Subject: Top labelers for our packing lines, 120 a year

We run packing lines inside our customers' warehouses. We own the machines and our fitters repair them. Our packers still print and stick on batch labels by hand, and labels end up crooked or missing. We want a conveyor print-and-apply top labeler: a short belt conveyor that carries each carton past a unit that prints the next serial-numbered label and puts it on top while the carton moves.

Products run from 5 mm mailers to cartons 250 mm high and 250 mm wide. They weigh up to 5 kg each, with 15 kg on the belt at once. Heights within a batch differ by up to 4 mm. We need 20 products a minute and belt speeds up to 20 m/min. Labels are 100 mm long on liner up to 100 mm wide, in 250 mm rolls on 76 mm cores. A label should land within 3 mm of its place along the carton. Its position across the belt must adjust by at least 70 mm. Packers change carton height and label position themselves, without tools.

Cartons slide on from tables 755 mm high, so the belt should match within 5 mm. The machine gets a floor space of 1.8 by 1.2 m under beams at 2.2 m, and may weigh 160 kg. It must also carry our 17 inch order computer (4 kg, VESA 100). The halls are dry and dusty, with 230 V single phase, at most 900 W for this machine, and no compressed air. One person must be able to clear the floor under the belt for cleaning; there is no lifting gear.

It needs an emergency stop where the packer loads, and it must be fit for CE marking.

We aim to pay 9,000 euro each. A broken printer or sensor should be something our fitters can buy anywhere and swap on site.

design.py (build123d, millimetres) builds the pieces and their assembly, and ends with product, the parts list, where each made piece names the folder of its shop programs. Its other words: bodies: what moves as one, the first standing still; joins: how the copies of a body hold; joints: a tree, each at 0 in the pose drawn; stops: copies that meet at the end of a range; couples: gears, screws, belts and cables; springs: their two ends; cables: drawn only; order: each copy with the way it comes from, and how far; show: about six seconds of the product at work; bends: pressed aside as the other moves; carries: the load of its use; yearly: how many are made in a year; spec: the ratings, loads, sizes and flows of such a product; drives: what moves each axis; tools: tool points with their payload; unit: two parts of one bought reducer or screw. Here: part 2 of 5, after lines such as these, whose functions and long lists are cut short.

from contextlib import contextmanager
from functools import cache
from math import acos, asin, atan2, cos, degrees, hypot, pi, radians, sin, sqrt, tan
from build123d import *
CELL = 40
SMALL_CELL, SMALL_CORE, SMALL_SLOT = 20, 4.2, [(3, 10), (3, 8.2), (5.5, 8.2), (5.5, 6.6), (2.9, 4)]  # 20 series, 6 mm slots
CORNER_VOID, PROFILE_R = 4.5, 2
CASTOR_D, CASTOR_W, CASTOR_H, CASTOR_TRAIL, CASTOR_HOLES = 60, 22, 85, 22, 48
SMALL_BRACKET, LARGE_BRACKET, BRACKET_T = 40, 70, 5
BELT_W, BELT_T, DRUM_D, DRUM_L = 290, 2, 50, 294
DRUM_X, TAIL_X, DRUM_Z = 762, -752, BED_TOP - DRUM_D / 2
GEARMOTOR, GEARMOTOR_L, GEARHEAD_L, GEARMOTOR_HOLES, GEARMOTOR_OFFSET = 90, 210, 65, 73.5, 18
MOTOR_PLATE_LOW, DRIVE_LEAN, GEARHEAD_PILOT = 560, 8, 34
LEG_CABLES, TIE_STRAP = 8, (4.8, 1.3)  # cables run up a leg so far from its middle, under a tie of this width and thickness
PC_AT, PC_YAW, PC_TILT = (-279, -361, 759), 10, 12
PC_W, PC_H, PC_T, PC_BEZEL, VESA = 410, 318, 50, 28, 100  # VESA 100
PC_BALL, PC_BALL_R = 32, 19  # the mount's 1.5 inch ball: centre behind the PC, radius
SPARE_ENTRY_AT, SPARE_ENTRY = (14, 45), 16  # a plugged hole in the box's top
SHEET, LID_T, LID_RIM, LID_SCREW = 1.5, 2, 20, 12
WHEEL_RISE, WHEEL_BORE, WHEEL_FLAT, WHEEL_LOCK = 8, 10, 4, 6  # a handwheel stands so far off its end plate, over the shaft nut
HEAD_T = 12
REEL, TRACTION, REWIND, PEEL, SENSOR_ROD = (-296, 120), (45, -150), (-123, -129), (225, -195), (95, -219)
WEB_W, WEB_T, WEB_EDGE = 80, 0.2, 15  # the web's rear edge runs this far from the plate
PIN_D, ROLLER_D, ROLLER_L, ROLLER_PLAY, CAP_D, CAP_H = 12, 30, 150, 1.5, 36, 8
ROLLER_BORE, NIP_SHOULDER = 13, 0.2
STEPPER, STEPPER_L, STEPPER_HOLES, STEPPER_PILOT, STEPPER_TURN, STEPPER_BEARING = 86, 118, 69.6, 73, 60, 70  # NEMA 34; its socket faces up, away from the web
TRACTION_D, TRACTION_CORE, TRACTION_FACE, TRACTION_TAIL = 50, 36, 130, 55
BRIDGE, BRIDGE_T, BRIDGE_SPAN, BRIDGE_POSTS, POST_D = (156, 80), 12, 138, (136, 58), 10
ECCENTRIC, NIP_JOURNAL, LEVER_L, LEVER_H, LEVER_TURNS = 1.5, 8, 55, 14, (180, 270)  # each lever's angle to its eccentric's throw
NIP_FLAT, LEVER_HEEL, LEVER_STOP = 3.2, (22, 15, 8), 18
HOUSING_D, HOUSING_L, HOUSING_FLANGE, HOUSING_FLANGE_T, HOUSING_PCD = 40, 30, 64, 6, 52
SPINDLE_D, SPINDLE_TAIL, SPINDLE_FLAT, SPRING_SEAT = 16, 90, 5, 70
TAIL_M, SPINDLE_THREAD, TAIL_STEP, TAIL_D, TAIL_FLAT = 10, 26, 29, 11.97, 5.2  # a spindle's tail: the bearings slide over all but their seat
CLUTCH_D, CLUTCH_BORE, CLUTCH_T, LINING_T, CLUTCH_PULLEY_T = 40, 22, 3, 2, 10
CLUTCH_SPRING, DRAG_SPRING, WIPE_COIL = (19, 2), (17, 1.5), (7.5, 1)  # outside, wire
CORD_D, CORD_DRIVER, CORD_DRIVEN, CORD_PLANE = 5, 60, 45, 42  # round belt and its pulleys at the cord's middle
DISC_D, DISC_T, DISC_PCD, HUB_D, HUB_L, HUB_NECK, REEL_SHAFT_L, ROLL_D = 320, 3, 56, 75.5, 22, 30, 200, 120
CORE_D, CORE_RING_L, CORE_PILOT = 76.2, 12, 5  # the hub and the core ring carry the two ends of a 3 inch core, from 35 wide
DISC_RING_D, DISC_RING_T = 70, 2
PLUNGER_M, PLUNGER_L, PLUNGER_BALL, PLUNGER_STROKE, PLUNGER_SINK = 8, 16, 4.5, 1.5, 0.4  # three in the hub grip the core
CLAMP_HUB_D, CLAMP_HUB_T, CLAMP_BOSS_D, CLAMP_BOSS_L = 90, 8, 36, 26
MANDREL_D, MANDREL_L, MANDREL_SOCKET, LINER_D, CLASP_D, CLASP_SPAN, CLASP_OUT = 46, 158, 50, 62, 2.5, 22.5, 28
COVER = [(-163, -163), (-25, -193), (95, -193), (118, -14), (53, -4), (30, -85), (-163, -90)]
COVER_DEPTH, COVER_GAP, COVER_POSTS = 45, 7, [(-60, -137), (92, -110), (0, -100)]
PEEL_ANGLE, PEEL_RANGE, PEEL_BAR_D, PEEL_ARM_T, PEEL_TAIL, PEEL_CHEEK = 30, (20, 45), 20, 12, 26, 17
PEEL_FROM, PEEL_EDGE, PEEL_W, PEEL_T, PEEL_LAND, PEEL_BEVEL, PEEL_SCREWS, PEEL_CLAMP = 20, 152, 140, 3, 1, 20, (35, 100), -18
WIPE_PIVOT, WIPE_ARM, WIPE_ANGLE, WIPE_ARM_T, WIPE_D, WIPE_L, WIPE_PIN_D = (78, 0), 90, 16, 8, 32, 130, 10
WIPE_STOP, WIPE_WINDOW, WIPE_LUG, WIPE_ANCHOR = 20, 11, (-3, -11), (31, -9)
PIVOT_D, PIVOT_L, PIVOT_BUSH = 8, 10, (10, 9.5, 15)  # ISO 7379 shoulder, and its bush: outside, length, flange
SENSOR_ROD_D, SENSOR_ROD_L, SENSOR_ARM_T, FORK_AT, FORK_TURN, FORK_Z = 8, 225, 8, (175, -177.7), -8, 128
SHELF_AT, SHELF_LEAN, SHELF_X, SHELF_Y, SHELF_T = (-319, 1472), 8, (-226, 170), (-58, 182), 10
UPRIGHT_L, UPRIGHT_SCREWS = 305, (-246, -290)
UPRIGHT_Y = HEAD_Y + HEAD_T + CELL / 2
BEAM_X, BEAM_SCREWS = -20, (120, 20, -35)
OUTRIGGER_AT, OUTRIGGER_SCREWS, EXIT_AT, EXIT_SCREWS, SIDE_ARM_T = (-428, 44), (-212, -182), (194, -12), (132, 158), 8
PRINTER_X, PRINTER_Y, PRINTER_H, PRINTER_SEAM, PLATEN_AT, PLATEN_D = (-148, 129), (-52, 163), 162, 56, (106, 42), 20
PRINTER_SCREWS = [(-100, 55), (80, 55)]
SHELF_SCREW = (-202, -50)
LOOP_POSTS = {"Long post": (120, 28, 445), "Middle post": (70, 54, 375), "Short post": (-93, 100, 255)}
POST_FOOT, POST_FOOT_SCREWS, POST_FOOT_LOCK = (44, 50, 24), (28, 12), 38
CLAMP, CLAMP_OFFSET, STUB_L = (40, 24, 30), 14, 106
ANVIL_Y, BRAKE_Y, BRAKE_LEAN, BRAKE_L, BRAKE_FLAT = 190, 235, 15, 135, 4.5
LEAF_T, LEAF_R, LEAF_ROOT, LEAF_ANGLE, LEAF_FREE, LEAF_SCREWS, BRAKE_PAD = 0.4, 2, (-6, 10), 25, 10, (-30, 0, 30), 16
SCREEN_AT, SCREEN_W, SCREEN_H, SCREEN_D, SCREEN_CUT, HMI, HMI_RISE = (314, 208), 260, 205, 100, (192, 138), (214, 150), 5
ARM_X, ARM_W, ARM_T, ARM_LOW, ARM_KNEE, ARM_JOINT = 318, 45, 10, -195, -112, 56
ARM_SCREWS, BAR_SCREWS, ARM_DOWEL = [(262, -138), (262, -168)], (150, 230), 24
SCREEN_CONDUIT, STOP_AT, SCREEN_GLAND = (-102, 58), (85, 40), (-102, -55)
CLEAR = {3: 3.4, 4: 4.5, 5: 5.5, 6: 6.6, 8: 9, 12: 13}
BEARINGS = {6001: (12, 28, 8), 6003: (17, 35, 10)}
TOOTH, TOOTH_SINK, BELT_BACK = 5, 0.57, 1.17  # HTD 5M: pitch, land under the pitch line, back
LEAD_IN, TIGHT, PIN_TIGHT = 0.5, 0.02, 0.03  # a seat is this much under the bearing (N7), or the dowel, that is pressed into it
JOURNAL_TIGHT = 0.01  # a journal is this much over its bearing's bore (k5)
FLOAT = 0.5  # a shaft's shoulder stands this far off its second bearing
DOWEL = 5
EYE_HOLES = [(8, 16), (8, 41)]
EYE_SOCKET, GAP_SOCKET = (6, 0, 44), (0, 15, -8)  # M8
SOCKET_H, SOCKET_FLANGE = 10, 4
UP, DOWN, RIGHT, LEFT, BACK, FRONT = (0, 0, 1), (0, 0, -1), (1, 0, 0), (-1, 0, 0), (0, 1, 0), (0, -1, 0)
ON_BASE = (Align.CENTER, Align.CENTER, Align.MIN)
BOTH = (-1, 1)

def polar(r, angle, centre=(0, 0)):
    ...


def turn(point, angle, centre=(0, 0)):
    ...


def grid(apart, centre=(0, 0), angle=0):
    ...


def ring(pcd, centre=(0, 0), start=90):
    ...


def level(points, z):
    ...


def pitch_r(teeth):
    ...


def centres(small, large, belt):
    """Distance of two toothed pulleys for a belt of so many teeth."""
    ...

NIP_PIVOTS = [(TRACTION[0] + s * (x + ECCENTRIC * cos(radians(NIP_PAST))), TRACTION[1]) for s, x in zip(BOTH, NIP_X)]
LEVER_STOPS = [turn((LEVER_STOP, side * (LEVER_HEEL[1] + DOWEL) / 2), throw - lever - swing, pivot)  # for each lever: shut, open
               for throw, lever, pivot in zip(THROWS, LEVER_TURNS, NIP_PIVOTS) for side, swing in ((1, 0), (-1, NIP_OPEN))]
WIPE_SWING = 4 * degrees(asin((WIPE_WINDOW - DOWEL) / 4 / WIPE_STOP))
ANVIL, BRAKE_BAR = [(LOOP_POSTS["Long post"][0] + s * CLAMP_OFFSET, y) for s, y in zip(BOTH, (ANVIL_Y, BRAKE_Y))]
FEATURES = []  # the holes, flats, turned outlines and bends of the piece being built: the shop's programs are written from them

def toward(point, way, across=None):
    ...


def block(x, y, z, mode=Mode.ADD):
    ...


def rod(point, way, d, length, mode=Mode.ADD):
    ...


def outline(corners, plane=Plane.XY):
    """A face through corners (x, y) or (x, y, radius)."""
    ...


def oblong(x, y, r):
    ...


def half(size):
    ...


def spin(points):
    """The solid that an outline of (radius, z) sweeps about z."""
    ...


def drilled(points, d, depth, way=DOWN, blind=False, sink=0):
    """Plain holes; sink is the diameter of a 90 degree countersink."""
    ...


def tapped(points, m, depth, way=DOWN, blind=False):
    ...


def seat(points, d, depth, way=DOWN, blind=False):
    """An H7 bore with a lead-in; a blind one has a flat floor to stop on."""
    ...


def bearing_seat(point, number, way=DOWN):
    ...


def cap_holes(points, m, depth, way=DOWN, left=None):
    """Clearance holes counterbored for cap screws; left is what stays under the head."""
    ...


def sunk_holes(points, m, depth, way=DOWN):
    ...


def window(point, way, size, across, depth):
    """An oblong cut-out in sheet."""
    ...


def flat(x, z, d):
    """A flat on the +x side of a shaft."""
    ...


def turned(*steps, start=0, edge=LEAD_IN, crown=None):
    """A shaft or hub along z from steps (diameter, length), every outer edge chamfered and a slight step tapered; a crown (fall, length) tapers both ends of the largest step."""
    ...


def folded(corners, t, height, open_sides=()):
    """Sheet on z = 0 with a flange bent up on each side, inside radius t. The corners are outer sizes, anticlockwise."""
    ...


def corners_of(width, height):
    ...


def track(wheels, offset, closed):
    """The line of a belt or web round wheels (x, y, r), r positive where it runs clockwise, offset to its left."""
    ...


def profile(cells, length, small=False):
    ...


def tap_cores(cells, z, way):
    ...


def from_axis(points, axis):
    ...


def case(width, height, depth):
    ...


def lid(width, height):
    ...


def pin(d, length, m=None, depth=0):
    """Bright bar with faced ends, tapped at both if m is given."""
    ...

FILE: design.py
def make_traction_shaft():
    """From the head plate's face toward the bridge."""
    bore, _, width = BEARINGS[6001]
    neck = (BRIDGE_SPAN - TRACTION_FACE) / 2
    with BuildPart() as shaft:
        turned((bore, TRACTION_TAIL), (16, neck), (TRACTION_CORE, TRACTION_FACE), (16, neck - FLOAT), (bore, width + 2 + FLOAT), start=-TRACTION_TAIL)
        flat(SPINDLE_FLAT, (-TRACTION_TAIL, -26), bore)
    return shaft.part


def make_traction_sleeve():
    with BuildPart() as sleeve:
        with BuildSketch():
            Circle(TRACTION_D / 2)
            Circle(TRACTION_CORE / 2 + 0.05, mode=Mode.SUBTRACT)
        extrude(amount=TRACTION_FACE)
    return sleeve.part


def make_nip_eccentric():
    """The journals lie on z, the middle toward +x."""
    end = BRIDGE_SPAN + BRIDGE_T + LEVER_H
    with BuildPart() as shaft:
        turned((NIP_JOURNAL - 0.05, end + HEAD_T - 2), start=2 - HEAD_T)
        flat(NIP_FLAT, (end - 11, end), NIP_JOURNAL)
        rod((ECCENTRIC, 0, NIP_SHOULDER), UP, PIN_D, BRIDGE_SPAN - NIP_SHOULDER)
    return shaft.part


def make_nip_lever():
    with BuildPart() as lever:
        Cylinder(10, LEVER_H, align=ON_BASE)
        fillet(lever.edges().sort_by(Axis.Z)[-1], 2.5)
        for x, rise, wide, thick in ((4, 7, 14, 10), (20, 9, 12, 9), (38, 13, 15, 8), (LEVER_L, 16, 11, 5)):
            with BuildSketch(Plane.YZ.offset(x)):
                with Locations((0, rise)):
                    RectangleRounded(wide, thick, thick * 0.4)
        loft()
        block((0, LEVER_HEEL[0]), half(LEVER_HEEL[1]), (0, LEVER_HEEL[2]))  # it meets the stop pins
        seat([(0, 0, 0)], NIP_JOURNAL + 0.15, LEVER_H, UP)
        for angle in LEVER_TURNS:  # for a threaded insert: each lever uses one
            drilled([(*polar(10, angle), LEVER_H / 2)], 5, 7, (*polar(-1, angle), 0))
    return lever.part


def make_bridge_plate():
    with BuildPart() as bridge:
        extrude(oblong(half(BRIDGE[0]), half(BRIDGE[1]), 8), amount=BRIDGE_T)
        cap_holes(level(grid(BRIDGE_POSTS), BRIDGE_T), 5, BRIDGE_T, DOWN, 6.5)
        drilled([(0, 0, 0)], 20, BRIDGE_T, UP)
        bearing_seat((0, 0, 0), 6001, UP)
        seat(level(from_axis(NIP_PIVOTS, TRACTION), 0), NIP_JOURNAL, BRIDGE_T, UP)
        seat(level(from_axis(LEVER_STOPS, TRACTION), 0), DOWEL - PIN_TIGHT, BRIDGE_T, UP)
    return bridge.part


def make_bridge_post():
    return pin(POST_D, BRIDGE_SPAN, 5, 15)


def make_bearing_housing():
    with BuildPart() as housing:
        turned((HOUSING_D - 0.04, HEAD_T), (HOUSING_FLANGE, HOUSING_FLANGE_T), (HOUSING_D, HOUSING_L - HEAD_T - HOUSING_FLANGE_T))
        drilled([(0, 0, 0)], 24, HOUSING_L, UP)
        bearing_seat((0, 0, 0), 6001, UP)
        bearing_seat((0, 0, HOUSING_L), 6001)
        drilled(level(ring(HOUSING_PCD, start=0), HEAD_T + HOUSING_FLANGE_T), CLEAR[5], HOUSING_FLANGE_T)
    return housing.part


def spindle(length, plate_at):
    """From the head plate's face: one seat for both bearings, a shank whose flat drives the friction plate, and a thread for the spring's nut."""
    seat_l = HOUSING_L + 1
    turned((TAIL_M, TAIL_STEP), (TAIL_D, SPINDLE_TAIL - TAIL_STEP - seat_l), (BEARINGS[6001][0] + JOURNAL_TIGHT, seat_l), (SPINDLE_D, length), start=-SPINDLE_TAIL)
    flat(TAIL_FLAT, (-SPINDLE_TAIL, 1 - plate_at), TAIL_D)


DRAG_PLATE_AT, CLUTCH_PLATE_AT = HOUSING_L + LINING_T, CORD_PLANE + CLUTCH_PULLEY_T / 2 + LINING_T


def make_reel_shaft():
    with BuildPart() as shaft:
        spindle(REEL_SHAFT_L, DRAG_PLATE_AT)
        tapped([(0, 0, REEL_SHAFT_L)], 6, 12, blind=True)
    return shaft.part


def make_rewind_shaft():
    with BuildPart() as shaft:
        spindle(MANDREL_SOCKET - 2, CLUTCH_PLATE_AT)
    return shaft.part


def make_clutch_plate():
    with BuildPart() as plate:
        Cylinder(CLUTCH_D / 2, CLUTCH_T, align=ON_BASE)
        with BuildSketch():  # a D hole for the spindle's flat
            Circle(6.12)
            with Locations((TAIL_FLAT + 0.12, 0)):
                Rectangle(5, 15, align=(Align.MIN, Align.CENTER), mode=Mode.SUBTRACT)
        extrude(amount=CLUTCH_T, mode=Mode.SUBTRACT)
    return plate.part


def washer(d, bore, t):
    with BuildPart() as disc:
        with BuildSketch():
            Circle(d / 2)
            Circle(bore / 2, mode=Mode.SUBTRACT)
        extrude(amount=t)
    return disc.part


def make_friction_disc():
    return washer(CLUTCH_D, CLUTCH_BORE, LINING_T)


def make_drag_washer():
    return washer(CLUTCH_D, 29, LINING_T)


CLUTCH_SPRING_L, DRAG_SPRING_L = SPRING_SEAT - CLUTCH_PLATE_AT - CLUTCH_T, SPRING_SEAT - DRAG_PLATE_AT - CLUTCH_T


def coil(d, wire, length):
    """The room that a fitted spring takes; its coils and hooks come from the coiler."""
    return washer(d, d - 2 * wire, length)


def make_clutch_spring():
    return coil(*CLUTCH_SPRING, CLUTCH_SPRING_L)


def make_drag_spring():
    return coil(*DRAG_SPRING, DRAG_SPRING_L)


def cord_groove(d):
    """A round-bottomed groove for the round belt, in a rim that stands 1.5 over the cord's middle."""
    FEATURES.append(dict(kind="groove", r=d / 2 - CORD_D / 2, z=CLUTCH_PULLEY_T / 2, d=CORD_D))
    with BuildSketch() as groove:
        with Locations((d / 2 + CORD_D / 2, CLUTCH_PULLEY_T / 2)):
            SlotCenterToCenter(CORD_D, CORD_D)
    revolve(Plane.XZ * groove.sketch, axis=Axis.Z, mode=Mode.SUBTRACT)


def make_rewind_driver():
    with BuildPart() as pulley:
        turned((CORD_DRIVER + 3, CLUTCH_PULLEY_T), (26, 8))
        cord_groove(CORD_DRIVER)
        seat([(0, 0, CLUTCH_PULLEY_T + 8)], 12.03, CLUTCH_PULLEY_T + 8)
        tapped([(13, 0, CLUTCH_PULLEY_T + 4)], 5, 8, LEFT)
    return pulley.part


def make_clutch_pulley():
    """It runs on a ball bearing of its own; the spring presses the bearing against the floor of its seat."""
    with BuildPart() as pulley:
        turned((CORD_DRIVEN + 3, CLUTCH_PULLEY_T))
        cord_groove(CORD_DRIVEN)
        drilled([(0, 0, 0)], CLUTCH_BORE, CLUTCH_PULLEY_T, UP)
        bearing_seat((0, 0, 0), 6001, UP)
    return pulley.part


def make_rewind_mandrel():
    floor = CLASP_SPAN - CLASP_D / 2 + 0.45
    with BuildPart() as mandrel:
        turned((MANDREL_D, MANDREL_L), edge=2)
        seat([(0, 0, 0)], SPINDLE_D + 0.03, MANDREL_SOCKET, UP, blind=True)
        drilled([(0, 0, MANDREL_L)], CLASP_D + 0.1, 28, blind=True)
        tapped([(-MANDREL_D / 2, 0, 8)], 6, MANDREL_D / 2 - SPINDLE_D / 2 + 1, RIGHT)
        FEATURES.append(dict(kind="keyway", x=floor, width=3, z=(0, MANDREL_L), d=MANDREL_D))
        block((floor, MANDREL_D), half(3), (0, MANDREL_L), Mode.SUBTRACT)
    return mandrel.part


CLASP_LEGS = (CLASP_OUT + 25, CLASP_OUT + 140)


def make_liner_clasp():
    """A hairpin: the short leg sits in the mandrel's end, the long one pinches the liner in the groove.
    Half of the wire stands proud, so that the wound roll is slack once the clasp is drawn out."""
    with BuildPart() as clasp:
        with BuildLine(Plane.XZ) as path:
            Line((0, -CLASP_LEGS[0]), (0, 0))
            ThreePointArc((0, 0), (CLASP_SPAN / 2, CLASP_SPAN / 2), (CLASP_SPAN, 0))
            Line((CLASP_SPAN, 0), (CLASP_SPAN, -CLASP_LEGS[1]))
        with BuildSketch(Plane.XY.offset(-CLASP_LEGS[0])):
            Circle(CLASP_D / 2)
        sweep(path=path.line)
    return clasp.part


def make_reel_disc():
    with BuildPart() as disc:
        Cylinder(DISC_D / 2, DISC_T, align=ON_BASE)
        drilled([(0, 0, DISC_T)], HUB_NECK + 0.6, DISC_T)
        drilled(level(ring(DISC_PCD), DISC_T), CLEAR[5], DISC_T)  # the M4 screws pass without touching
    return disc.part


def make_disc_ring():
    """It spreads the screws' load over the inner disc."""
    with BuildPart() as ring_:
        Cylinder(DISC_RING_D / 2, DISC_RING_T, align=ON_BASE)
        drilled([(0, 0, DISC_RING_T)], HUB_NECK + 0.6, DISC_RING_T)
        drilled(level(ring(DISC_PCD), DISC_RING_T), CLEAR[4], DISC_RING_T)
    return ring_.part


PLUNGER_ANGLES = (0, 120, 240)


def make_reel_hub():
    neck = WEB_EDGE - 3
    with BuildPart() as hub:
        turned((HUB_NECK, neck), (HUB_D, HUB_L), start=-neck, edge=1)
        seat([(0, 0, -neck)], SPINDLE_D + 0.03, neck + HUB_L, UP)
        tapped(level(ring(DISC_PCD), 0), 4, 12, UP, blind=True)
        tapped([(HUB_NECK / 2, 0, 4.5 - neck)], 5, 8, LEFT)
        for angle in PLUNGER_ANGLES:  # a screwdriver reaches each plunger from the far side
            inward, depth = (*polar(-1, angle), 0), (HUB_D - SPINDLE_D) / 2 + 1.5
            tapped([(*polar(HUB_D / 2, angle), HUB_L / 2)], PLUNGER_M, depth, inward)
            drilled([(*polar(-HUB_D / 2, angle), HUB_L / 2)], 5.5, depth, tuple(-v for v in inward))
    return hub.part


def make_core_ring():
    """It carries the core's outer end, and clamps the outer disc to its hub."""
    with BuildPart() as ring_:
        turned((HUB_D, CORE_RING_L), edge=1.5)
        seat([(0, 0, CORE_RING_L)], HUB_NECK + 0.1, CORE_RING_L)
        tapped(level(ring(DISC_PCD), CORE_RING_L), 4, CORE_RING_L)
    return ring_.part


def make_clamp_hub():
    top, neck = CLAMP_HUB_T + CLAMP_BOSS_L, DISC_T + CORE_PILOT
    with BuildPart() as hub:
        turned((HUB_NECK, neck), (CLAMP_HUB_D, CLAMP_HUB_T), (CLAMP_BOSS_D, CLAMP_BOSS_L), start=-neck, edge=1)
        seat([(0, 0, top)], SPINDLE_D + 0.1, top + neck)
        drilled(level(ring(DISC_PCD), CLAMP_HUB_T), CLEAR[4], CLAMP_HUB_T)
        tapped([(0, CLAMP_BOSS_D / 2, top - 10)], 6, CLAMP_BOSS_D / 2 - SPINDLE_D / 2 + 1, FRONT)
    return hub.part


def make_belt_cover():
    with BuildPart() as cover:
        folded(COVER, SHEET, COVER_DEPTH + SHEET - COVER_GAP, open_sides=(4,))  # a flange can't be folded at the inside corner
        drilled(level(COVER_POSTS, SHEET), CLEAR[5], SHEET)
        drilled([(*REWIND, SHEET)], 30, SHEET)  # the clutch's nut stands out through it, for setting
    return cover.part


def make_cover_wall():
    """It closes the belt cover's open side."""
    length = hypot(*from_axis([COVER[5]], COVER[4])[0]) - 7
    with BuildPart() as wall:
        folded([(0, 0), (length, 0), (length, 16), (0, 16)], SHEET, COVER_DEPTH - COVER_GAP, open_sides=(1, 2, 3))
    return wall.part


def make_peel_bar():
    return pin(PEEL_BAR_D, PEEL_W + 1, 8, 20)


PEEL_TOP = PEEL_BAR_D / 2 - PEEL_T
PEEL_ARM = [(-PEEL_TAIL, -PEEL_CHEEK, 2), (22, -PEEL_CHEEK, 20), (100, -8.5, 20), (122, 1, 2), (122, PEEL_TOP, 2), (17, PEEL_TOP, 1), (13, PEEL_CHEEK, 4), (-PEEL_TAIL, PEEL_CHEEK, 2)]


def make_peel_arm():
    t = PEEL_ARM_T
    with BuildPart() as arm:
        extrude(outline(PEEL_ARM), amount=t)
        seat([(0, 0, t)], PEEL_BAR_D + 0.03, t)
        FEATURES.append(dict(kind="slit", x=(-PEEL_TAIL, -PEEL_BAR_D / 2 + 1), width=1.5))
        block((-PEEL_TAIL, 0), half(1.5), (0, t), Mode.SUBTRACT)
        cap_holes([(PEEL_CLAMP, PEEL_CHEEK, t / 2)], 5, PEEL_CHEEK, FRONT, 11.5)
        tapped([(PEEL_CLAMP, 0, t / 2)], 5, PEEL_CHEEK, FRONT)
        tapped([(x, PEEL_TOP, t / 2) for x in PEEL_SCREWS], 4, 9, FRONT, blind=True)
        tapped([(*WIPE_PIVOT, t)], 6, t)
        tapped([(*WIPE_ANCHOR, t)], 4, t)
        seat([(WIPE_PIVOT[0] - WIPE_STOP, WIPE_PIVOT[1], t)], DOWEL - PIN_TIGHT, t)
    return arm.part


PEEL_HEEL = PEEL_EDGE - (PEEL_T - PEEL_LAND) / tan(radians(PEEL_BEVEL))
PEEL_HOLES = [(x, s * (PEEL_W - PEEL_ARM_T) / 2) for x in PEEL_SCREWS for s in BOTH]


def make_peel_plate():
    """Drawn with its underside up."""
    with BuildPart() as plate:
        block((PEEL_FROM, PEEL_EDGE), half(PEEL_W), (0, PEEL_T))
        chamfer(plate.edges().filter_by(Axis.Y).group_by(Axis.X)[-1].sort_by(Axis.Z)[-1], PEEL_EDGE - PEEL_HEEL, PEEL_T - PEEL_LAND, reference=plate.faces().sort_by(Axis.Z)[-1])
        drilled(level(PEEL_HOLES, PEEL_T), CLEAR[4], PEEL_T)
    return plate.part


def make_wipe_arm():
    """At every angle of the peel plate the roller hangs lower than this arm, the peel arms and the edge."""
    t = WIPE_ARM_T
    with BuildPart() as arm:
        extrude(outline([(-8, -16.5, 5), (3, -16.5, 6), (24, -8, 20), (WIPE_ARM + 9, -8, 7), (WIPE_ARM + 9, 8, 7), (12, 8, 20), (-18, 29, 13), (-36, 10, 13)]), amount=t)
        seat([(0, 0, 0)], PIVOT_BUSH[0], t, UP)
        drilled([(*polar(-WIPE_STOP, -WIPE_ANGLE - WIPE_SWING / 2), t)], WIPE_WINDOW, t)  # the stop pin stands in it
        drilled([(WIPE_ARM, 0, t)], CLEAR[5], t)
        tapped([(*WIPE_LUG, t)], 4, t)
    return arm.part


def make_wipe_pin():
    return pin(WIPE_PIN_D, WIPE_L + 1, 5, 12)


def make_sensor_rod():
    return pin(SENSOR_ROD_D, HEAD_T + SENSOR_ROD_L)


FORK_HOLES = [turn((0, y), FORK_TURN, from_axis([FORK_AT], SENSOR_ROD)[0]) for y in (-3, 9)]


def sensor_holder(corners, holes):
    """A plate that a set screw holds on the sensor rod."""
    t = SENSOR_ARM_T
    with BuildPart() as arm:
        extrude(outline(corners), amount=t)
        seat([(0, 0, t)], SENSOR_ROD_D + 0.03, t)
        drilled(level(holes, t), CLEAR[3], t)
        tapped([(0, -11, t / 2)], 4, 8, BACK)
    return arm.part


def make_sensor_arm():
    x, y = FORK_HOLES[1]
    return sensor_holder([(-11, -11, 4), (20, -11, 10), (x + 8, y - 22, 5), (x + 8, y + 8, 4), (x - 10, y + 8, 4), (x - 16, y - 18, 8), (10, 11, 10), (-11, 11, 4)], FORK_HOLES)


TRIGGER_HOLES = [(-z, y) for y, z in EYE_HOLES]


def make_eye_holder():
    return sensor_holder([(-47, 1, 4), (-22, 1, 6), (-11, -11, 4), (11, -11, 4), (11, 13, 8), (-47, 13, 3)], TRIGGER_HOLES)


# ---------------------------------------------------------------- printer shelf, buffer loop and screen
def make_upright():
    with BuildPart() as upright:
        profile(2, UPRIGHT_L)
        tap_cores(2, UPRIGHT_L, DOWN)
    return upright.part


def make_shelf():
    t = SHELF_T
    with BuildPart() as shelf:
        extrude(oblong(SHELF_X, SHELF_Y, 3), amount=t)
        sunk_holes([(s * CELL / 2, UPRIGHT_Y, t) for s in BOTH], 8, t)
        sunk_holes([(BEAM_X, y, t) for y in BEAM_SCREWS], 5, t)
        drilled(level(PRINTER_SCREWS, t), CLEAR[4], t)
        tapped([(*SHELF_SCREW, t)], 5, t)
        tapped([(x, SHELF_Y[1], t / 2) for x in OUTRIGGER_SCREWS + EXIT_SCREWS], 5, 14, FRONT, blind=True)
        tapped([(x, SHELF_Y[0], t / 2) for x in EXIT_SCREWS], 5, 14, BACK, blind=True)
    return shelf.part


def make_shelf_beam():
    """It runs from the shelf's front edge to the upright."""
    with BuildPart() as beam:
        profile(2, UPRIGHT_Y - CELL / 2 - SHELF_Y[0], small=True)
        tapped([(SMALL_CELL / 2, 0, y - SHELF_Y[0]) for y in BEAM_SCREWS], 5, SMALL_CELL, LEFT)
    return beam.part


def make_outrigger():
    (x, z), (knee, root), mid = OUTRIGGER_AT, OUTRIGGER_SCREWS, -SHELF_T / 2
    with BuildPart() as arm:
        extrude(outline([(root + 14, mid - 13, 4), (root + 14, mid + 13, 4), (knee - 30, mid + 13, 30), (x - 8, z + 19, 10), (x - 18, z - 6, 10), (knee - 34, mid - 13, 50)]), amount=SIDE_ARM_T, dir=UP)
        drilled([(k, mid, SIDE_ARM_T) for k in OUTRIGGER_SCREWS], CLEAR[5], SIDE_ARM_T)
        drilled([(x, z, SIDE_ARM_T)], CLEAR[6], SIDE_ARM_T)
    return arm.part


def make_exit_bracket():
    with BuildPart() as bracket:
        extrude(oblong((EXIT_SCREWS[0] - 30, EXIT_AT[0] + 14), (EXIT_AT[1] - 11, 4), 5), amount=SIDE_ARM_T)
        drilled([(x, -SHELF_T / 2, SIDE_ARM_T) for x in EXIT_SCREWS], CLEAR[5], SIDE_ARM_T)
        drilled([(*EXIT_AT, SIDE_ARM_T)], CLEAR[6], SIDE_ARM_T)
    return bracket.part


def make_long_post():
    return pin(PIN_D, LOOP_POSTS["Long post"][2])


def make_middle_post():
    return pin(PIN_D, LOOP_POSTS["Middle post"][2])


def make_short_post():
    return pin(PIN_D, LOOP_POSTS["Short post"][2])


def make_sensor_stub():
    return pin(PIN_D, STUB_L)


def make_brake_anvil():
    return pin(PIN_D, BRAKE_L)


POST_Z = -HEAD_T - POST_FOOT[2] / 2
LEAF_MIDDLE = WEB_EDGE + WEB_W / 2 - POST_Z + CLAMP[1] / 2  # along the brake bar
ANVIL_ACROSS, ANVIL_ALONG = turn(from_axis([ANVIL], BRAKE_BAR)[0], BRAKE_LEAN)
LEAF_DROP = BRAKE_FLAT - ANVIL_ACROSS - PIN_D / 2 - WEB_T - 0.02 - LINING_T
LEAF_KNEE, LEAF_TIP = LEAF_ROOT[1] + LEAF_DROP / tan(radians(LEAF_ANGLE)), BRAKE_PAD / 2 + 2 - ANVIL_ALONG


def make_brake_bar():
    """Turning it in its clamp sets the drag."""
    with BuildPart() as bar:
        turned((PIN_D, BRAKE_L))
        flat(BRAKE_FLAT, (LEAF_MIDDLE - WEB_W / 2 - 3, BRAKE_L), PIN_D)
        tapped([(BRAKE_FLAT, 0, LEAF_MIDDLE + z) for z in LEAF_SCREWS], 4, BRAKE_FLAT + PIN_D / 2, LEFT)
    return bar.part


def make_brake_leaf():
    """Drawn as it sits; free, its first bend stands LEAF_FREE degrees further, so that it presses with 16 N and drags the web with 8 N."""
    (heel, bend), t, shift = LEAF_ROOT, LEAF_T, LEAF_T * tan(radians(LEAF_ANGLE / 2))
    side = [(heel, 0), (bend, 0, LEAF_R), (LEAF_KNEE, -LEAF_DROP, LEAF_R + t), (LEAF_TIP, -LEAF_DROP),
            (LEAF_TIP, t - LEAF_DROP), (LEAF_KNEE + shift, t - LEAF_DROP, LEAF_R), (bend + shift, t, LEAF_R + t), (heel, t)]
    with BuildPart() as leaf:
        extrude(outline(side, Plane.XZ), amount=WEB_W / 2, both=True)
        drilled([(0, y, t) for y in LEAF_SCREWS], CLEAR[4], t)
    return leaf.part


def make_brake_pad():
    with BuildPart() as pad:
        block(half(BRAKE_PAD), half(WEB_W), (0, LINING_T))
    return pad.part


def make_post_foot():
    width, height, depth = POST_FOOT
    with BuildPart() as foot:
        block(half(width), (0, height), (0, depth))
        drilled([(0, height, depth / 2)], PIN_D + 0.1, height, FRONT)
        drilled([(s * POST_FOOT_SCREWS[0] / 2, POST_FOOT_SCREWS[1], 0) for s in BOTH], CLEAR[5], depth, UP)
        tapped([(width / 2, POST_FOOT_LOCK, depth / 2)], 6, width / 2 - PIN_D / 2 + 1, LEFT)
    return foot.part


CLAMP_BACK = (CLAMP[0] - CLAMP_OFFSET) / 2


def make_cross_clamp():
    """One bore along z at the origin, the other along y beside it."""
    with BuildPart() as clamp:
        block((-CLAMP_BACK, CLAMP_OFFSET + CLAMP_BACK), half(CLAMP[1]), half(CLAMP[2]))
        drilled([(0, 0, CLAMP[2] / 2)], PIN_D + 0.1, CLAMP[2])
        drilled([(CLAMP_OFFSET, CLAMP[1] / 2, 0)], PIN_D + 0.1, CLAMP[1], FRONT)
        tapped([(-CLAMP_BACK, 0, 0)], 5, CLAMP_BACK - PIN_D / 2 + 1, RIGHT)
        tapped([(CLAMP_OFFSET + CLAMP_BACK, 0, 0)], 5, CLAMP_BACK - PIN_D / 2 + 1, LEFT)
    return clamp.part


def make_screen_arm():
    left, right, root = ARM_X - ARM_W / 2, ARM_X + ARM_W / 2, ARM_SCREWS[0][0] - 20
    with BuildPart() as arm:
        extrude(outline([(root, ARM_LOW, 4), (right, ARM_LOW, 45), (right, ARM_JOINT + 42, 4), (left, ARM_JOINT + 42, 4), (left, ARM_KNEE, 20), (root, ARM_KNEE, 4)]), amount=ARM_T)
        tapped(level(ARM_SCREWS, ARM_T), 6, ARM_T)
        cap_holes([(ARM_X, ARM_JOINT, ARM_T)], 6, ARM_T, DOWN, 6)
        seat([(ARM_X, ARM_JOINT + ARM_DOWEL, ARM_T)], DOWEL - PIN_TIGHT, ARM_T)
    return arm.part


def make_screen_bar():
    with BuildPart() as bar:
        extrude(oblong(half(ARM_W), (ARM_JOINT - 20, BAR_SCREWS[1] + 20), 4), amount=ARM_T)
        tapped([(0, y, ARM_T) for y in (ARM_JOINT, *BAR_SCREWS)], 6, ARM_T)
        seat([(0, ARM_JOINT + ARM_DOWEL, ARM_T)], DOWEL + 0.02, ARM_T)
    return bar.part


def make_screen_case():
    """Seen from behind."""
    with BuildPart() as box:
        case(SCREEN_W, SCREEN_H, SCREEN_D)
        window((0, HMI_RISE, SHEET), DOWN, SCREEN_CUT, RIGHT, SHEET)
        drilled([(-SCREEN_CONDUIT[0], -SCREEN_H / 2, SCREEN_CONDUIT[1])], 28.5, SHEET, BACK)
    return box.part


LID_SCREWS = [(ARM_X - SCREEN_AT[0], y - SCREEN_AT[1]) for y in BAR_SCREWS]


def make_screen_lid():
    with BuildPart() as cover:
        lid(SCREEN_W, SCREEN_H)
        drilled(level(LID_SCREWS, LID_T), CLEAR[6], LID_T)
        drilled([(*STOP_AT, LID_T)], 22.3, LID_T)
        drilled([(*SCREEN_GLAND, LID_T)], 25.2, LID_T)
    return cover.part


WIPE_LUG_AT = turn(WIPE_LUG, WIPE_ANGLE, WIPE_PIVOT)
WIPE_SPRING_L = hypot(WIPE_LUG_AT[0] - WIPE_ANCHOR[0], WIPE_LUG_AT[1] - WIPE_ANCHOR[1]) - 4.6


def make_wipe_spring():
    return coil(*WIPE_COIL, WIPE_SPRING_L)


# ---------------------------------------------------------------- bought parts
CAP_HEADS = {3: (5.5, 2.5), 4: (7, 3), 5: (8.5, 4), 6: (10, 5), 8: (13, 6)}  # head, key
BUTTON_HEADS = {4: (7.6, 2.2, 2.5), 5: (9.5, 2.75, 3), 6: (10.5, 3.3, 4), 8: (14, 4.4, 5)}  # head, height, key


def hexagon(across, z, mode=Mode.ADD):
    with BuildSketch(Plane.XY.offset(z[0])) as face:
        RegularPolygon(across / 2, 6, major_radius=False)
    extrude(face.sketch, amount=z[1] - z[0], mode=mode)

def make_screw(standard, m, length):
    tip = [(0, -length), (m / 2 - m / 10, -length), (m / 2, m / 10 - length)]
    with BuildPart() as screw:
        if standard == "ISO4762":
            (head, key), top = CAP_HEADS[m], m
            add(spin([*tip, (m / 2, 0), (head / 2, 0), (head / 2, 0.9 * m), (0.45 * head, m), (0, m)]))
        elif standard == "ISO7380":
            head, top, key = BUTTON_HEADS[m]
            add(spin([*tip, (m / 2, 0), (head / 2, 0), (head / 2, 0.15 * top), (0.4 * head, 0.65 * top), (0.25 * head, top), (0, top)]))
        elif standard == "ISO10642":
            top, key = 0, {5: 3, 6: 4, 8: 5}[m]
            add(spin([*tip, (m / 2, -0.62 * m), (1.12 * m, 0), (0, 0)]))
        else:
            top, key = 0, m / 2
            add(spin([*tip, (m / 2, 0), (0, 0)]))
        hexagon(key, (top - m * 0.42, top), Mode.SUBTRACT)
    return screw.part


def make_nut(m, across, height, collar=0):
    with BuildPart() as nut:
        hexagon(across, (0, height))
        add(spin([(0, 0), (across / 2, 0), (across * 0.6, across * 0.06), (across * 0.6, height - across * 0.06), (across / 2, height), (0, height)]), mode=Mode.INTERSECT)
        if collar:
            add(spin([(0, height), (across * 0.47, height), (across * 0.4, height + collar), (0, height + collar)]))
        rod((0, 0, 0), UP, m, height + collar, Mode.SUBTRACT)
    return nut.part


def socket(point, way, d=12):
    """A keyed M12 or M8 socket."""
    rod(point, way, d, SOCKET_H)


def make_cable_plug(m, length):
    r = m / 2
    with BuildPart() as plug:
        add(spin([(r, 1), (r + 1.5, 1), (r + 1.5, 12), (r + 0.5, 13), (r + 0.5, length - 7), (4.2, length), (0, length), (0, SOCKET_H), (r, SOCKET_H)]))
    return plug.part


def make_panel_socket(m, mate):
    with BuildPart() as shell:
        hexagon(m + 3, (0, SOCKET_FLANGE))
        rod((0, 0, 0), DOWN, m, 9)
        rod((0, 0, SOCKET_FLANGE), UP, mate, SOCKET_H)
    return shell.part


def make_hole_plug():
    r = SPARE_ENTRY / 2
    with BuildPart() as plug:
        add(spin([(0, 1.5), (r, 1.4), (r + 2, 1), (r + 2, 0), (r - 0.05, 0), (r - 0.05, -SHEET - 0.1), (r + 0.35, -SHEET - 0.6), (r - 0.5, -9), (r - 1.2, -9), (r - 1.2, 0), (0, 0)]))
        with Locations((0, 0, -5)):
            with PolarLocations(r, 6):  # slots between its fingers
                Box(r, 1.8, 8.4, mode=Mode.SUBTRACT)
    return plug.part


def make_cable_tie():
    """Drawn round a leg, and the cables on its +y face."""
    (width, t), corner = TIE_STRAP, CELL / 2 - PROFILE_R
    path = [(x, y, PROFILE_R + t / 2) for x, y in corners_of(2 * corner, 2 * corner)[::-1]]
    path[1:1] = [(s * LEG_CABLES, CELL / 2 + 5, 3.1 + t / 2) for s in BOTH]
    strap = band(path, t, width, True)
    with BuildPart() as tie:
        add(strap)
        block((CELL / 2 + t / 2, CELL / 2 + 5.6), (-16, -8), (-1.5, width + 1.5))
    return tie.part


def make_dowel(d, length):
    return pin(d, length)


def make_slot_nut():
    with BuildPart() as nut:
        side = [(4.35, -6.4), (6.75, -4), (6.75, 0), (3.9, 0), (3.9, 1.2)]
        extrude(outline(side + [(-y, z) for y, z in side[::-1]], Plane.YZ.offset(-8)), amount=22, dir=RIGHT)
        rod((11.6, 0, -6.4), DOWN, 3, 1.3)  # the sprung ball
        rod((0, 0, 2), DOWN, 6, 10, Mode.SUBTRACT)
    return nut.part


def bracket_hole(size):
    return 0.6 * size


def make_corner_bracket(size):
    t = BRACKET_T
    with BuildPart() as bracket:
        extrude(outline([(0, 0), (size, 0), (size, t), (t, size), (0, size)], Plane.XZ.offset(-17)), amount=34, dir=FRONT)
        block((t, size), half(28), (t, size), Mode.SUBTRACT)
        rod((bracket_hole(size), 0, 0), UP, CLEAR[6], t, Mode.SUBTRACT)
        rod((0, 0, bracket_hole(size)), RIGHT, CLEAR[6], t, Mode.SUBTRACT)
    return bracket.part


def make_bearing_ring(number, inner):
    bore, outside, width = BEARINGS[number]
    race = (bore + 0.32 * (outside - bore)) / 2
    a, b, c = bore / 2, outside / 2, 0.3
    with BuildPart() as ring_:
        if inner:
            add(spin([(a + c, 0), (race, 0), (race, width), (a + c, width), (a, width - c), (a, c)]))
        else:
            add(spin([(race + 0.1, 0), (b - c, 0), (b, c), (b, width - c), (b - c, width), (race + 0.1, width)]))
    return ring_.part


def make_roller_bush():
    with BuildPart() as bush:
        add(spin([(6.03, 1), (10, 1), (10, 0), (7, 0), (7, -10.2), (6.7, -11), (6.03, -11)]))
    return bush.part


def make_rod_bush(bore, length):
    a, b = bore / 2 + 0.03, bore / 2 + 1.5
    with BuildPart() as bush:
        add(spin([(a, 0), (b - 0.4, 0), (b, 1), (b, length - 1), (b - 0.4, length), (a, length)]))
    return bush.part


def make_foot_stud(m, length, across):
    with BuildPart() as stud:
        add(spin([(0, -17), (m / 2, -17), (m / 2, length - 1), (m / 2 - 1, length), (0, length)]))
        hexagon(across, (-9, 0))
    return stud.part


def make_foot_base(m, d, height):
    with BuildPart() as base:
        add(spin([(0, -height), (d / 2, -height), (d / 2, 5 - height), (d / 2 - 3, 7 - height), (m + 2, -12), (m, -10), (m / 2, -10), (m / 2, -17), (0, -17)]))
    return base.part


CASTOR_AXLE = (-CASTOR_TRAIL, 0, CASTOR_D / 2 - CASTOR_H)


def make_castor_plate():
    with BuildPart() as plate:
        extrude(oblong(half(60), half(60), 5), amount=-2)
        add(spin([(0, -2), (15, -2), (19, -6), (4, -6), (4, -13.2), (6, -13.2), (6, -15), (0, -15)]))
        drilled(level(grid((CASTOR_HOLES, CASTOR_HOLES)), 0), CLEAR[6], 2)
    return plate.part


def make_castor_fork():
    x, _, z = CASTOR_AXLE
    with BuildPart() as fork:
        extrude(outline([(18, -11), (-20, -11), (x - 9, z - 7, 7), (x + 7, z - 9, 7), (18, -22, 6)], Plane.XZ.offset(-14.5)), amount=29, dir=FRONT)
        block((-50, 30), half(25), (-80, -13), Mode.SUBTRACT)
        add(spin([(0, -6.1), (19, -6.1), (20, -11), (0, -11)]))
        rod((0, 0, 0), DOWN, 8.2, 14, Mode.SUBTRACT)
        rod((x, -17, z), BACK, 6, 34)
        for s in BOTH:
            rod((x, s * 14.5, z), (0, s, 0), 10, 3)
    return fork.part


def make_castor_wheel():
    r, w = CASTOR_D / 2, CASTOR_W / 2
    side = [(3.1, 12.3), (8, 12.3), (8, 6), (r - 8, 6), (r - 7, w), (r - 3, w), (r, w - 4)]
    with BuildPart() as wheel:
        with Locations(toward(CASTOR_AXLE, BACK)):
            add(spin(side + [(a, -b) for a, b in side[::-1]]))
    return wheel.part


def band(wheels, t, width, closed):
    """A flat belt or web whose middle runs round the wheels, from z = 0."""
    left, right = track(wheels, t / 2, closed), track(wheels, -t / 2, closed)
    with BuildPart() as strip:
        if closed:
            face = Face(Wire(left), [Wire(right)])
        else:
            face = Face(Wire([*left, Edge.make_line(left[-1] @ 1, right[-1] @ 1), *right, Edge.make_line(right[0] @ 0, left[0] @ 0)]))
        extrude(face, amount=width, dir=UP)
    return strip.part


def make_conveyor_belt():
    return band([(x, 0, (DRUM_D + BELT_T) / 2) for x in (TAIL_X, DRUM_X)], BELT_T, BELT_W, True)


REWIND_CENTRES = hypot(REWIND[0] - TRACTION[0], REWIND[1] - TRACTION[1])


def make_rewind_belt():
    with BuildPart() as belt:
        path = Wire(track([(0, 0, CORD_DRIVER / 2), (REWIND_CENTRES, 0, CORD_DRIVEN / 2)], 0, True))
        with BuildSketch(Plane(path @ 0, z_dir=path % 0)):
            Circle(CORD_D / 2 - 0.05)  # thinned by its stretch
        sweep(path=path)
    return belt.part


def pulley_face(belt):
    return belt + 5


def make_toothed_pulley(teeth, belt, bore, hub):
    tip, face = pitch_r(teeth) - TOOTH_SINK, pulley_face(belt)
    with BuildPart() as pulley:
        with BuildSketch():
            Circle(tip)
            with PolarLocations(tip - 0.55, teeth):
                Circle(1.6, mode=Mode.SUBTRACT)
        extrude(amount=face)
        for z in (0, face - 1.5):
            rod((0, 0, z), UP, 2 * tip + 5, 1.5)
        rod((0, 0, face), UP, hub, 10)
        rod((0, 0, 0), UP, bore, face + 10, Mode.SUBTRACT)
        rod((0, 0, face + 5), RIGHT, 5, hub, Mode.SUBTRACT)
    return pulley.part


def make_toothed_belt(first, second, teeth, width):
    r1, r2, apart = pitch_r(first), pitch_r(second), centres(first, second, teeth)
    line = Wire(track([(0, 0, r1), (apart, 0, r2)], 0, True))
    start = line.length - r1 * (pi / 2 - asin((r2 - r1) / apart))
    inside = []
    for k in range(teeth):
        for along, depth in ((-1.4, 0), (-0.8, 1.7), (0.8, 1.7), (1.4, 0)):
            s = (start + k * TOOTH + along) % line.length / line.length
            inside.append(line @ s + (line % s).cross(Vector(UP)) * (TOOTH_SINK - 0.05 + depth))
    with BuildPart() as belt:
        extrude(Face(Wire(track([(0, 0, r1), (apart, 0, r2)], BELT_BACK, True)), [Wire.make_polygon(inside)]), amount=width, dir=UP)
    return belt.part


GEARHEAD_HOLES = grid((GEARMOTOR_HOLES,) * 2, (0, GEARMOTOR_OFFSET))
MOTOR_GLAND = (-GEARMOTOR / 2 - 12, GEARMOTOR_OFFSET + 25, -GEARHEAD_L - 50)


def make_gearhead():
    with BuildPart() as head:
        extrude(oblong(half(GEARMOTOR), (GEARMOTOR_OFFSET - GEARMOTOR / 2, GEARMOTOR_OFFSET + GEARMOTOR / 2), 7), amount=-GEARHEAD_L)
        rod((0, 0, 0), UP, GEARHEAD_PILOT, 6)
        rod((0, 0, 6), DOWN, 15.1, 36, Mode.SUBTRACT)
        for point in level(GEARHEAD_HOLES, 0):
            rod(point, DOWN, 6, 16, Mode.SUBTRACT)
    return head.part


def make_conveyor_motor():
    y = (GEARMOTOR_OFFSET - GEARMOTOR / 2, GEARMOTOR_OFFSET + GEARMOTOR / 2)
    with BuildPart() as motor:
        extrude(Pos(0, 0, -GEARHEAD_L) * oblong(half(GEARMOTOR), y, 7), amount=-10)
        rod((0, GEARMOTOR_OFFSET, -GEARHEAD_L), DOWN, GEARMOTOR - 2, GEARMOTOR_L - GEARHEAD_L - 40)
        block((-GEARMOTOR / 2 - 22, -30), (GEARMOTOR_OFFSET - 25, GEARMOTOR_OFFSET + 25), (-GEARHEAD_L - 75, -GEARHEAD_L - 25))  # terminal box
        rod(MOTOR_GLAND, BACK, 16, 18)
    return motor.part


def make_motor_cowl():
    with BuildPart() as cowl:
        extrude(Pos(0, GEARMOTOR_OFFSET, -GEARMOTOR_L) * oblong(half(GEARMOTOR + 2), half(GEARMOTOR + 2), 24), amount=40)
        fillet(cowl.edges().group_by(Axis.Z)[0], 6)
        for k in range(-3, 4):
            block((k * 9 - 2, k * 9 + 2), (GEARMOTOR_OFFSET - 24, GEARMOTOR_OFFSET + 24), (-GEARMOTOR_L, 3 - GEARMOTOR_L), Mode.SUBTRACT)
    return cowl.part


def motor_shaft(d, z):
    with BuildPart() as shaft:
        turned((d, z[1] - z[0]), start=z[0])
        flat(d / 2 - 1, (z[1] - 22, z[1]), d)
    return shaft.part


def make_gearmotor_shaft():
    return motor_shaft(15, (-29.9, 42))


def make_stepper_shaft():
    return motor_shaft(14, (-29.9, 37))


def stepper_slice(z, notched):
    s = STEPPER / 2
    corner = [(s, s - 16), (s - 16, s - 16, 7), (s - 16, s)] if notched else [(s, s - 5), (s - 5, s)]
    extrude(outline([(*turn(p[:2], a), *p[2:]) for a in (0, 90, 180, 270) for p in corner], Plane.XY.offset(z[0])), amount=z[1] - z[0], dir=UP)


def make_stepper_flange():
    with BuildPart() as flange:
        stepper_slice((-9, 0), False)
        rod((0, 0, 0), UP, STEPPER_PILOT - 0.04, 2)
        rod((0, 0, 2), DOWN, 14.1, 11, Mode.SUBTRACT)
        drilled(level(grid((STEPPER_HOLES,) * 2), 0), 6.5, 9)
    return flange.part


def make_stepper_stator():
    with BuildPart() as stator:
        stepper_slice((20 - STEPPER_L, -9), True)
        rod((0, 0, -9), DOWN, 14.1, 21, Mode.SUBTRACT)
    return stator.part


def make_stepper_cap():
    with BuildPart() as cap:
        stepper_slice((-STEPPER_L, 20 - STEPPER_L), True)
        rod((0, 0, -STEPPER_L), UP, 66, 0.8, Mode.SUBTRACT)
        rod((0, 0, -STEPPER_L), UP, 14, 2, Mode.SUBTRACT)
        socket(STEPPER_SOCKET, RIGHT)
    return cap.part


def make_standoff(length):
    with BuildPart() as post:
        hexagon(8, (0, length))
        rod((0, 0, 0), DOWN, 5, 8)
        rod((0, 0, length), DOWN, 5, 12, Mode.SUBTRACT)
    return post.part


SCREW_THREAD = (BEARINGS[6001][2] - 1, BEARINGS[6001][2] + WHEEL_RISE)  # M12 x 1 for the shaft nut


def journal_end(wheel):
    return SCREW_THREAD[1] + wheel[1] - 14.5


def make_lead_screw(d, length, wheel):
    """z = 0 is the shoulder under its bearing."""
    (seat_end, step), end, bore = SCREW_THREAD, journal_end(wheel), BEARINGS[6001][0]
    with BuildPart() as screw:  # the thread is plain, at its major diameter
        turned(*([(d, length - 20), (16, 20)] if d > 16 else [(d, length)]), (bore + JOURNAL_TIGHT, seat_end), (bore, step - seat_end), (WHEEL_BORE, end - step), start=-length)
        flat(WHEEL_FLAT, (step + 1, end), WHEEL_BORE)
        rod((0, 0, end), DOWN, 5, 12, Mode.SUBTRACT)
    return screw.part


def make_shaft_nut():
    """Its face bears on the inner ring only."""
    with BuildPart() as nut:
        add(spin([(6, 0), (8.4, 0), (10.5, 1), (10.5, 5), (9, 5.5), (8.5, 7.6), (6, 7.6)]))
        with PolarLocations(10.5, 4):
            Box(3, 3, 20, mode=Mode.SUBTRACT)
    return nut.part


def make_lead_nut(d, body, apart):
    with BuildPart() as nut:
        Cylinder(apart / 2 + 6, 6, align=ON_BASE)
        block(half(2 * apart), half(body + 2), (0, 6), Mode.INTERSECT)
        rod((0, 0, 0), DOWN, body - 0.04, 28)
        rod((0, 0, 6), DOWN, d + 0.1, 34, Mode.SUBTRACT)
        drilled([(s * apart / 2, 0, 6) for s in BOTH], CLEAR[5], 6)
    return nut.part


def make_handwheel(d, height):
    r, rim, floor = d / 2, 0.17 * d, height - 14
    with BuildPart() as wheel:
        revolve(outline([(WHEEL_BORE / 2, 0), (16, 0, 2), (18, height - 24, 3), (r - rim, height - 19), (r, height - 19, 5), (r, height, 7), (r - rim, height, 5),
                         (r - rim - 3, height - 9), (15, height - 9), (13, floor), (WHEEL_BORE / 2, floor)], Plane.XZ), axis=Axis.Z)
        with Locations((0, 0, height - 8)):
            with PolarLocations(r - rim - 3.5, 14, start_angle=180 / 14):  # finger ripples inside the rim
                Cylinder(0.045 * d, 9, align=ON_BASE, mode=Mode.SUBTRACT)
        with Locations((r - rim / 2 - 1, 0, height - 1)):  # revolving handle
            add(spin([(0, 0), (7, 0), (7, 6), (9, 9), (8, 20), (10.5, 48), (10, 58), (7, 62), (0, 62)]))
        rod((0, 0, WHEEL_LOCK), RIGHT, 5, 24, Mode.SUBTRACT)
    return wheel.part


def make_handwheel_ring(d):
    return washer(0.52 * d, 0.33 * d, 1)


def make_clamping_lever():
    with BuildPart() as lever:
        add(spin([(0, -16), (2.4, -16), (3, -15.4), (3, 0), (6.5, 0), (6.5, 6), (9.25, 6), (8, 26), (0, 26)]))
        extrude(outline([(0, 14), (63, 33, 2), (62, 39, 2), (0, 25)], Plane.XZ.offset(-4.5)), amount=9, dir=FRONT)
    return lever.part


def make_star_knob():
    with BuildPart() as knob:
        with BuildSketch(Plane.XY.offset(10)):
            Circle(16)
            with PolarLocations(19, 7):
                Circle(5.5, mode=Mode.SUBTRACT)
        extrude(amount=11)
        rod((0, 0, 0), UP, 12, 10)
        rod((0, 0, 0), DOWN, 6, 20)
    return knob.part


def make_wipe_roller():
    bore = WIPE_PIN_D / 2 + 0.1
    with BuildPart() as sponge:
        add(spin([(bore, 0), (WIPE_D / 2 - 2, 0), (WIPE_D / 2, 2), (WIPE_D / 2, WIPE_L - 2), (WIPE_D / 2 - 2, WIPE_L), (bore, WIPE_L)]))
    return sponge.part


def make_shoulder_screw():
    top = PIVOT_L + 5.5
    with BuildPart() as screw:
        add(spin([(0, -11), (3, -11), (3, 0), (PIVOT_D / 2, 0), (PIVOT_D / 2, PIVOT_L), (6.5, PIVOT_L), (6.5, top), (0, top)]))
        hexagon(4, (top - 3.3, top), Mode.SUBTRACT)
    return screw.part


def make_pivot_bush():
    bore, (outside, length, flange) = PIVOT_D / 2 + 0.03, PIVOT_BUSH
    with BuildPart() as bush:
        add(spin([(bore, 1), (flange / 2, 1), (flange / 2, 0), (outside / 2, 0), (outside / 2, 1.5 - length), (outside / 2 - 0.2, 1 - length), (bore, 1 - length)]))
    return bush.part


def make_plunger_body():
    with BuildPart() as body:
        turned((PLUNGER_M, PLUNGER_L), start=-PLUNGER_L)
        rod((0, 0, 0), DOWN, PLUNGER_BALL + 0.04, 10, Mode.SUBTRACT)
        block(half(PLUNGER_M), half(1.2), (-PLUNGER_L, 1.5 - PLUNGER_L), Mode.SUBTRACT)
    return body.part


def make_plunger_ball():
    with BuildPart() as ball:
        with Locations((0, 0, PLUNGER_STROKE - PLUNGER_BALL / 2)):
            Sphere(PLUNGER_BALL / 2)
    return ball.part


def make_spring_post(height):
    with BuildPart() as post:
        add(spin([(0, -7), (2, -7), (2, 0), (3.5, 0), (3.5, 2), (2, 2), (2, height - 2), (3.5, height - 2), (3.5, height), (0, height)]))
    return post.part


def make_gap_sensor():
    with BuildPart() as fork:
        block(half(12), (-9, 15), (-55, 0))
        block(half(12), half(3), (-55, -20), Mode.SUBTRACT)
        for y in (-3, 9):
            rod((0, y, 0), DOWN, 3, 8, Mode.SUBTRACT)
        socket(GAP_SOCKET, BACK, 8)
    return fork.part


def make_loop_sensor():
    return pin(12, 50)


def make_product_eye():
    with BuildPart() as eye:
        block((0, 11), (-6, 14), (13, 44))
        rod((5.5, -6, 20), FRONT, 7, 0.6)
        socket(EYE_SOCKET, UP, 8)
        for hole in EYE_HOLES:
            rod((0, *hole), RIGHT, 3, 11, Mode.SUBTRACT)
    return eye.part


def printer_shell(z):
    (x0, x1), (y0, y1) = PRINTER_X, PRINTER_Y
    extrude(outline([(x0, y0, 12), (x1, y0, 22), (x1, y1, 12), (x0, y1, 12)], Plane.XY.offset(z[0])), amount=z[1] - z[0])


def printer_grooves(z):
    """They set off the rounded corner beside the key strip."""
    with Locations(*[(*polar(22, angle, (PRINTER_X[1] - 22, PRINTER_Y[0] + 22)), z[0]) for angle in (-65, -30)]):
        Cylinder(1.5, z[1] - z[0], align=ON_BASE, mode=Mode.SUBTRACT)


PRINTER_PATH, PRINTER_LATCH, KEY_STRIP = (4, 124), (8, 32), (PRINTER_Y[0] + 23, PRINTER_Y[0] + 54)
PRINTER_INLETS, ADAPTER = 38, (30, 24, 14)  # the printer's own sockets lie so far each side of the adapter
PRINTER_SOCKET, PC_SOCKET, TOUCH_SOCKET, STEPPER_SOCKET = (0, PRINTER_Y[1], 25), (110, -10, -PC_T), (0, -45, -30), (STEPPER / 2, 0, 10 - STEPPER_L)


def make_printer_base():
    with BuildPart() as base:
        printer_shell((0, PRINTER_SEAM))
        printer_grooves((0, PRINTER_SEAM))
        block(PRINTER_X, PRINTER_PATH, (PRINTER_SEAM - 8, PRINTER_SEAM), Mode.SUBTRACT)
        block((PLATEN_AT[0] - 14, PRINTER_X[1]), PRINTER_PATH, (24, PRINTER_SEAM), Mode.SUBTRACT)
        rod((PLATEN_AT[0], PRINTER_PATH[0] - 10, PLATEN_AT[1]), BACK, 6.1, 140.2, Mode.SUBTRACT)
        block(PRINTER_LATCH, (PRINTER_Y[0], PRINTER_Y[0] + 5), (4, PRINTER_SEAM), Mode.SUBTRACT)
        block((PRINTER_X[1] - 3, PRINTER_X[1]), (KEY_STRIP[0] - 1, KEY_STRIP[1] + 1), (4, PRINTER_SEAM), Mode.SUBTRACT)
        for s in BOTH:  # its own power socket and pause input
            rod((s * PRINTER_INLETS, PRINTER_Y[1], PRINTER_SOCKET[2]), FRONT, 8, 5, Mode.SUBTRACT)
        for point in level(PRINTER_SCREWS, 0):
            rod(point, UP, 4, 10, Mode.SUBTRACT)
    return base.part


def make_printer_adapter():
    """The socket end of the adapter lead."""
    with BuildPart() as adapter:
        block(half(ADAPTER[0]), half(ADAPTER[1]), (0, ADAPTER[2]))
        socket((0, 0, ADAPTER[2]), UP)
    return adapter.part


def make_printer_lid():
    (x0, x1), (y0, y1) = PRINTER_X, PRINTER_Y
    with BuildPart() as top:
        printer_shell((PRINTER_SEAM + 1.5, PRINTER_H))
        fillet(top.edges().group_by(Axis.Z)[-1], 6)
        printer_grooves((PRINTER_SEAM, PRINTER_H))
        block((x0 + 6, x1 - 8), (y0 + 8, y1 - 6), (PRINTER_SEAM, PRINTER_SEAM + 2))  # the seam's inner lip
        block((x0, PLATEN_AT[0] - 14), PRINTER_PATH, (PRINTER_SEAM, PRINTER_SEAM + 12), Mode.SUBTRACT)
        block((x1 - 3, x1), (KEY_STRIP[0] - 1, y1 - 10), (PRINTER_SEAM + 1.5, PRINTER_H - 8), Mode.SUBTRACT)
    return top.part


def make_printer_front():
    x, y1, z = (PRINTER_X[1] - 3, PRINTER_X[1] + 1), PRINTER_Y[1], (PRINTER_SEAM + 2.5, PRINTER_H - 9)
    with BuildPart() as front:
        block(x, (KEY_STRIP[0], y1 - 11), z)
        block(x, KEY_STRIP, (5, z[0]))
        block((x[1] - 2.5, x[1]), (KEY_STRIP[1], KEY_STRIP[1] + 5), z, Mode.SUBTRACT)  # the groove beside the key strip
        block((x[1] - 2.5, x[1]), KEY_STRIP, (PRINTER_SEAM - 0.5, z[0]), Mode.SUBTRACT)  # the lid's seam runs on across it
        for k in range(3):
            rod((x[1], sum(KEY_STRIP) / 2, z[1] - 18 - 20 * k), RIGHT, 11, 1)
    return front.part


def make_printer_latch():
    with BuildPart() as latch:
        block((PRINTER_LATCH[0] + 1, PRINTER_LATCH[1] - 1), (PRINTER_Y[0] + 1, PRINTER_Y[0] + 5), (6, PRINTER_SEAM - 2))
        rod((sum(PRINTER_LATCH) / 2, PRINTER_Y[0] + 1, PRINTER_SEAM - 13), FRONT, 14, 3)
    return latch.part


def make_printer_platen():
    with BuildPart() as platen:
        turned((6, 11), (PLATEN_D, 118), (6, 11))
    return platen.part


def make_touchscreen():
    with BuildPart() as hmi:
        extrude(oblong(half(HMI[0]), half(HMI[1]), 5), amount=6)
        chamfer(hmi.edges().group_by(Axis.Z)[-1], 2)
        block(half(SCREEN_CUT[0] - 1), half(SCREEN_CUT[1] - 1), (-30, 0))
        block(half(196), half(112), (5, 6), Mode.SUBTRACT)
        for s in BOTH:
            rod((s * 80, 0, -30), UP, 4, 10, Mode.SUBTRACT)
        socket(TOUCH_SOCKET, DOWN)
    return hmi.part


def make_touchscreen_mask():
    with BuildPart() as mask:
        block(half(195.6), half(111.6), (5, 5.8))
        block(half(162), half(94), (5, 5.8), Mode.SUBTRACT)
    return mask.part


def make_display(width, height):
    with BuildPart() as glass:
        block(half(width), half(height), (0, 0.8))
    return glass.part


def make_screen_clamp():
    with BuildPart() as clamp:
        block((72, 104), half(24), (-32, -30))
        block((99, 104), half(24), (-32, -SHEET))
        rod((80, 0, -32), UP, CLEAR[4], 2, Mode.SUBTRACT)
    return clamp.part


def make_panel_pc():
    with BuildPart() as pc:
        extrude(oblong(half(PC_W), half(PC_H), 16), amount=-16)
        fillet(pc.edges().group_by(Axis.Z)[-1], 2)
        extrude(Pos(0, 0, -16) * oblong(half(PC_W - 50), half(PC_H - 44), 14), amount=16 - PC_T)
        block(half(PC_W - 2 * PC_BEZEL), half(PC_H - 2 * PC_BEZEL), (-0.8, 0), Mode.SUBTRACT)
        for point in level(grid((VESA, VESA)), -PC_T):
            rod(point, UP, 4, 10, Mode.SUBTRACT)
        socket(PC_SOCKET, DOWN)
        with Locations(toward((92, PC_H / 2 - 24, -32), (0.12, 1, 0))):  # aerial
            add(spin([(0, 0), (5.5, 0), (5.5, 50), (4.5, 54), (2.5, 138), (0, 140)]))
    return pc.part


PC = Pos(PC_AT) * Rot(0, 0, PC_YAW) * Rot(90 - PC_TILT, 0, 0)
PC_KNUCKLE = (PC * Pos(0, 0, -PC_T - PC_BALL)).position


def make_pc_mount_head():
    with BuildPart() as head:
        extrude(oblong(half(VESA + 16), half(VESA + 16), 8), amount=-3)
        rod((0, 0, -3), DOWN, 2 * PC_BALL_R + 10, PC_BALL + 6)
        rod((0, 0, -PC_BALL), BACK, 12, PC_BALL_R + 12)
        rod((0, 0, -PC_BALL), BACK, 6, PC_BALL_R + 12, Mode.SUBTRACT)  # the lever's screw squeezes the ball across the axis that the weight tilts it about
        with Locations((0, 0, -PC_BALL)):
            Sphere(PC_BALL_R, mode=Mode.SUBTRACT)
        drilled(level(grid((VESA, VESA)), 0), CLEAR[4], 3)
    return head.part
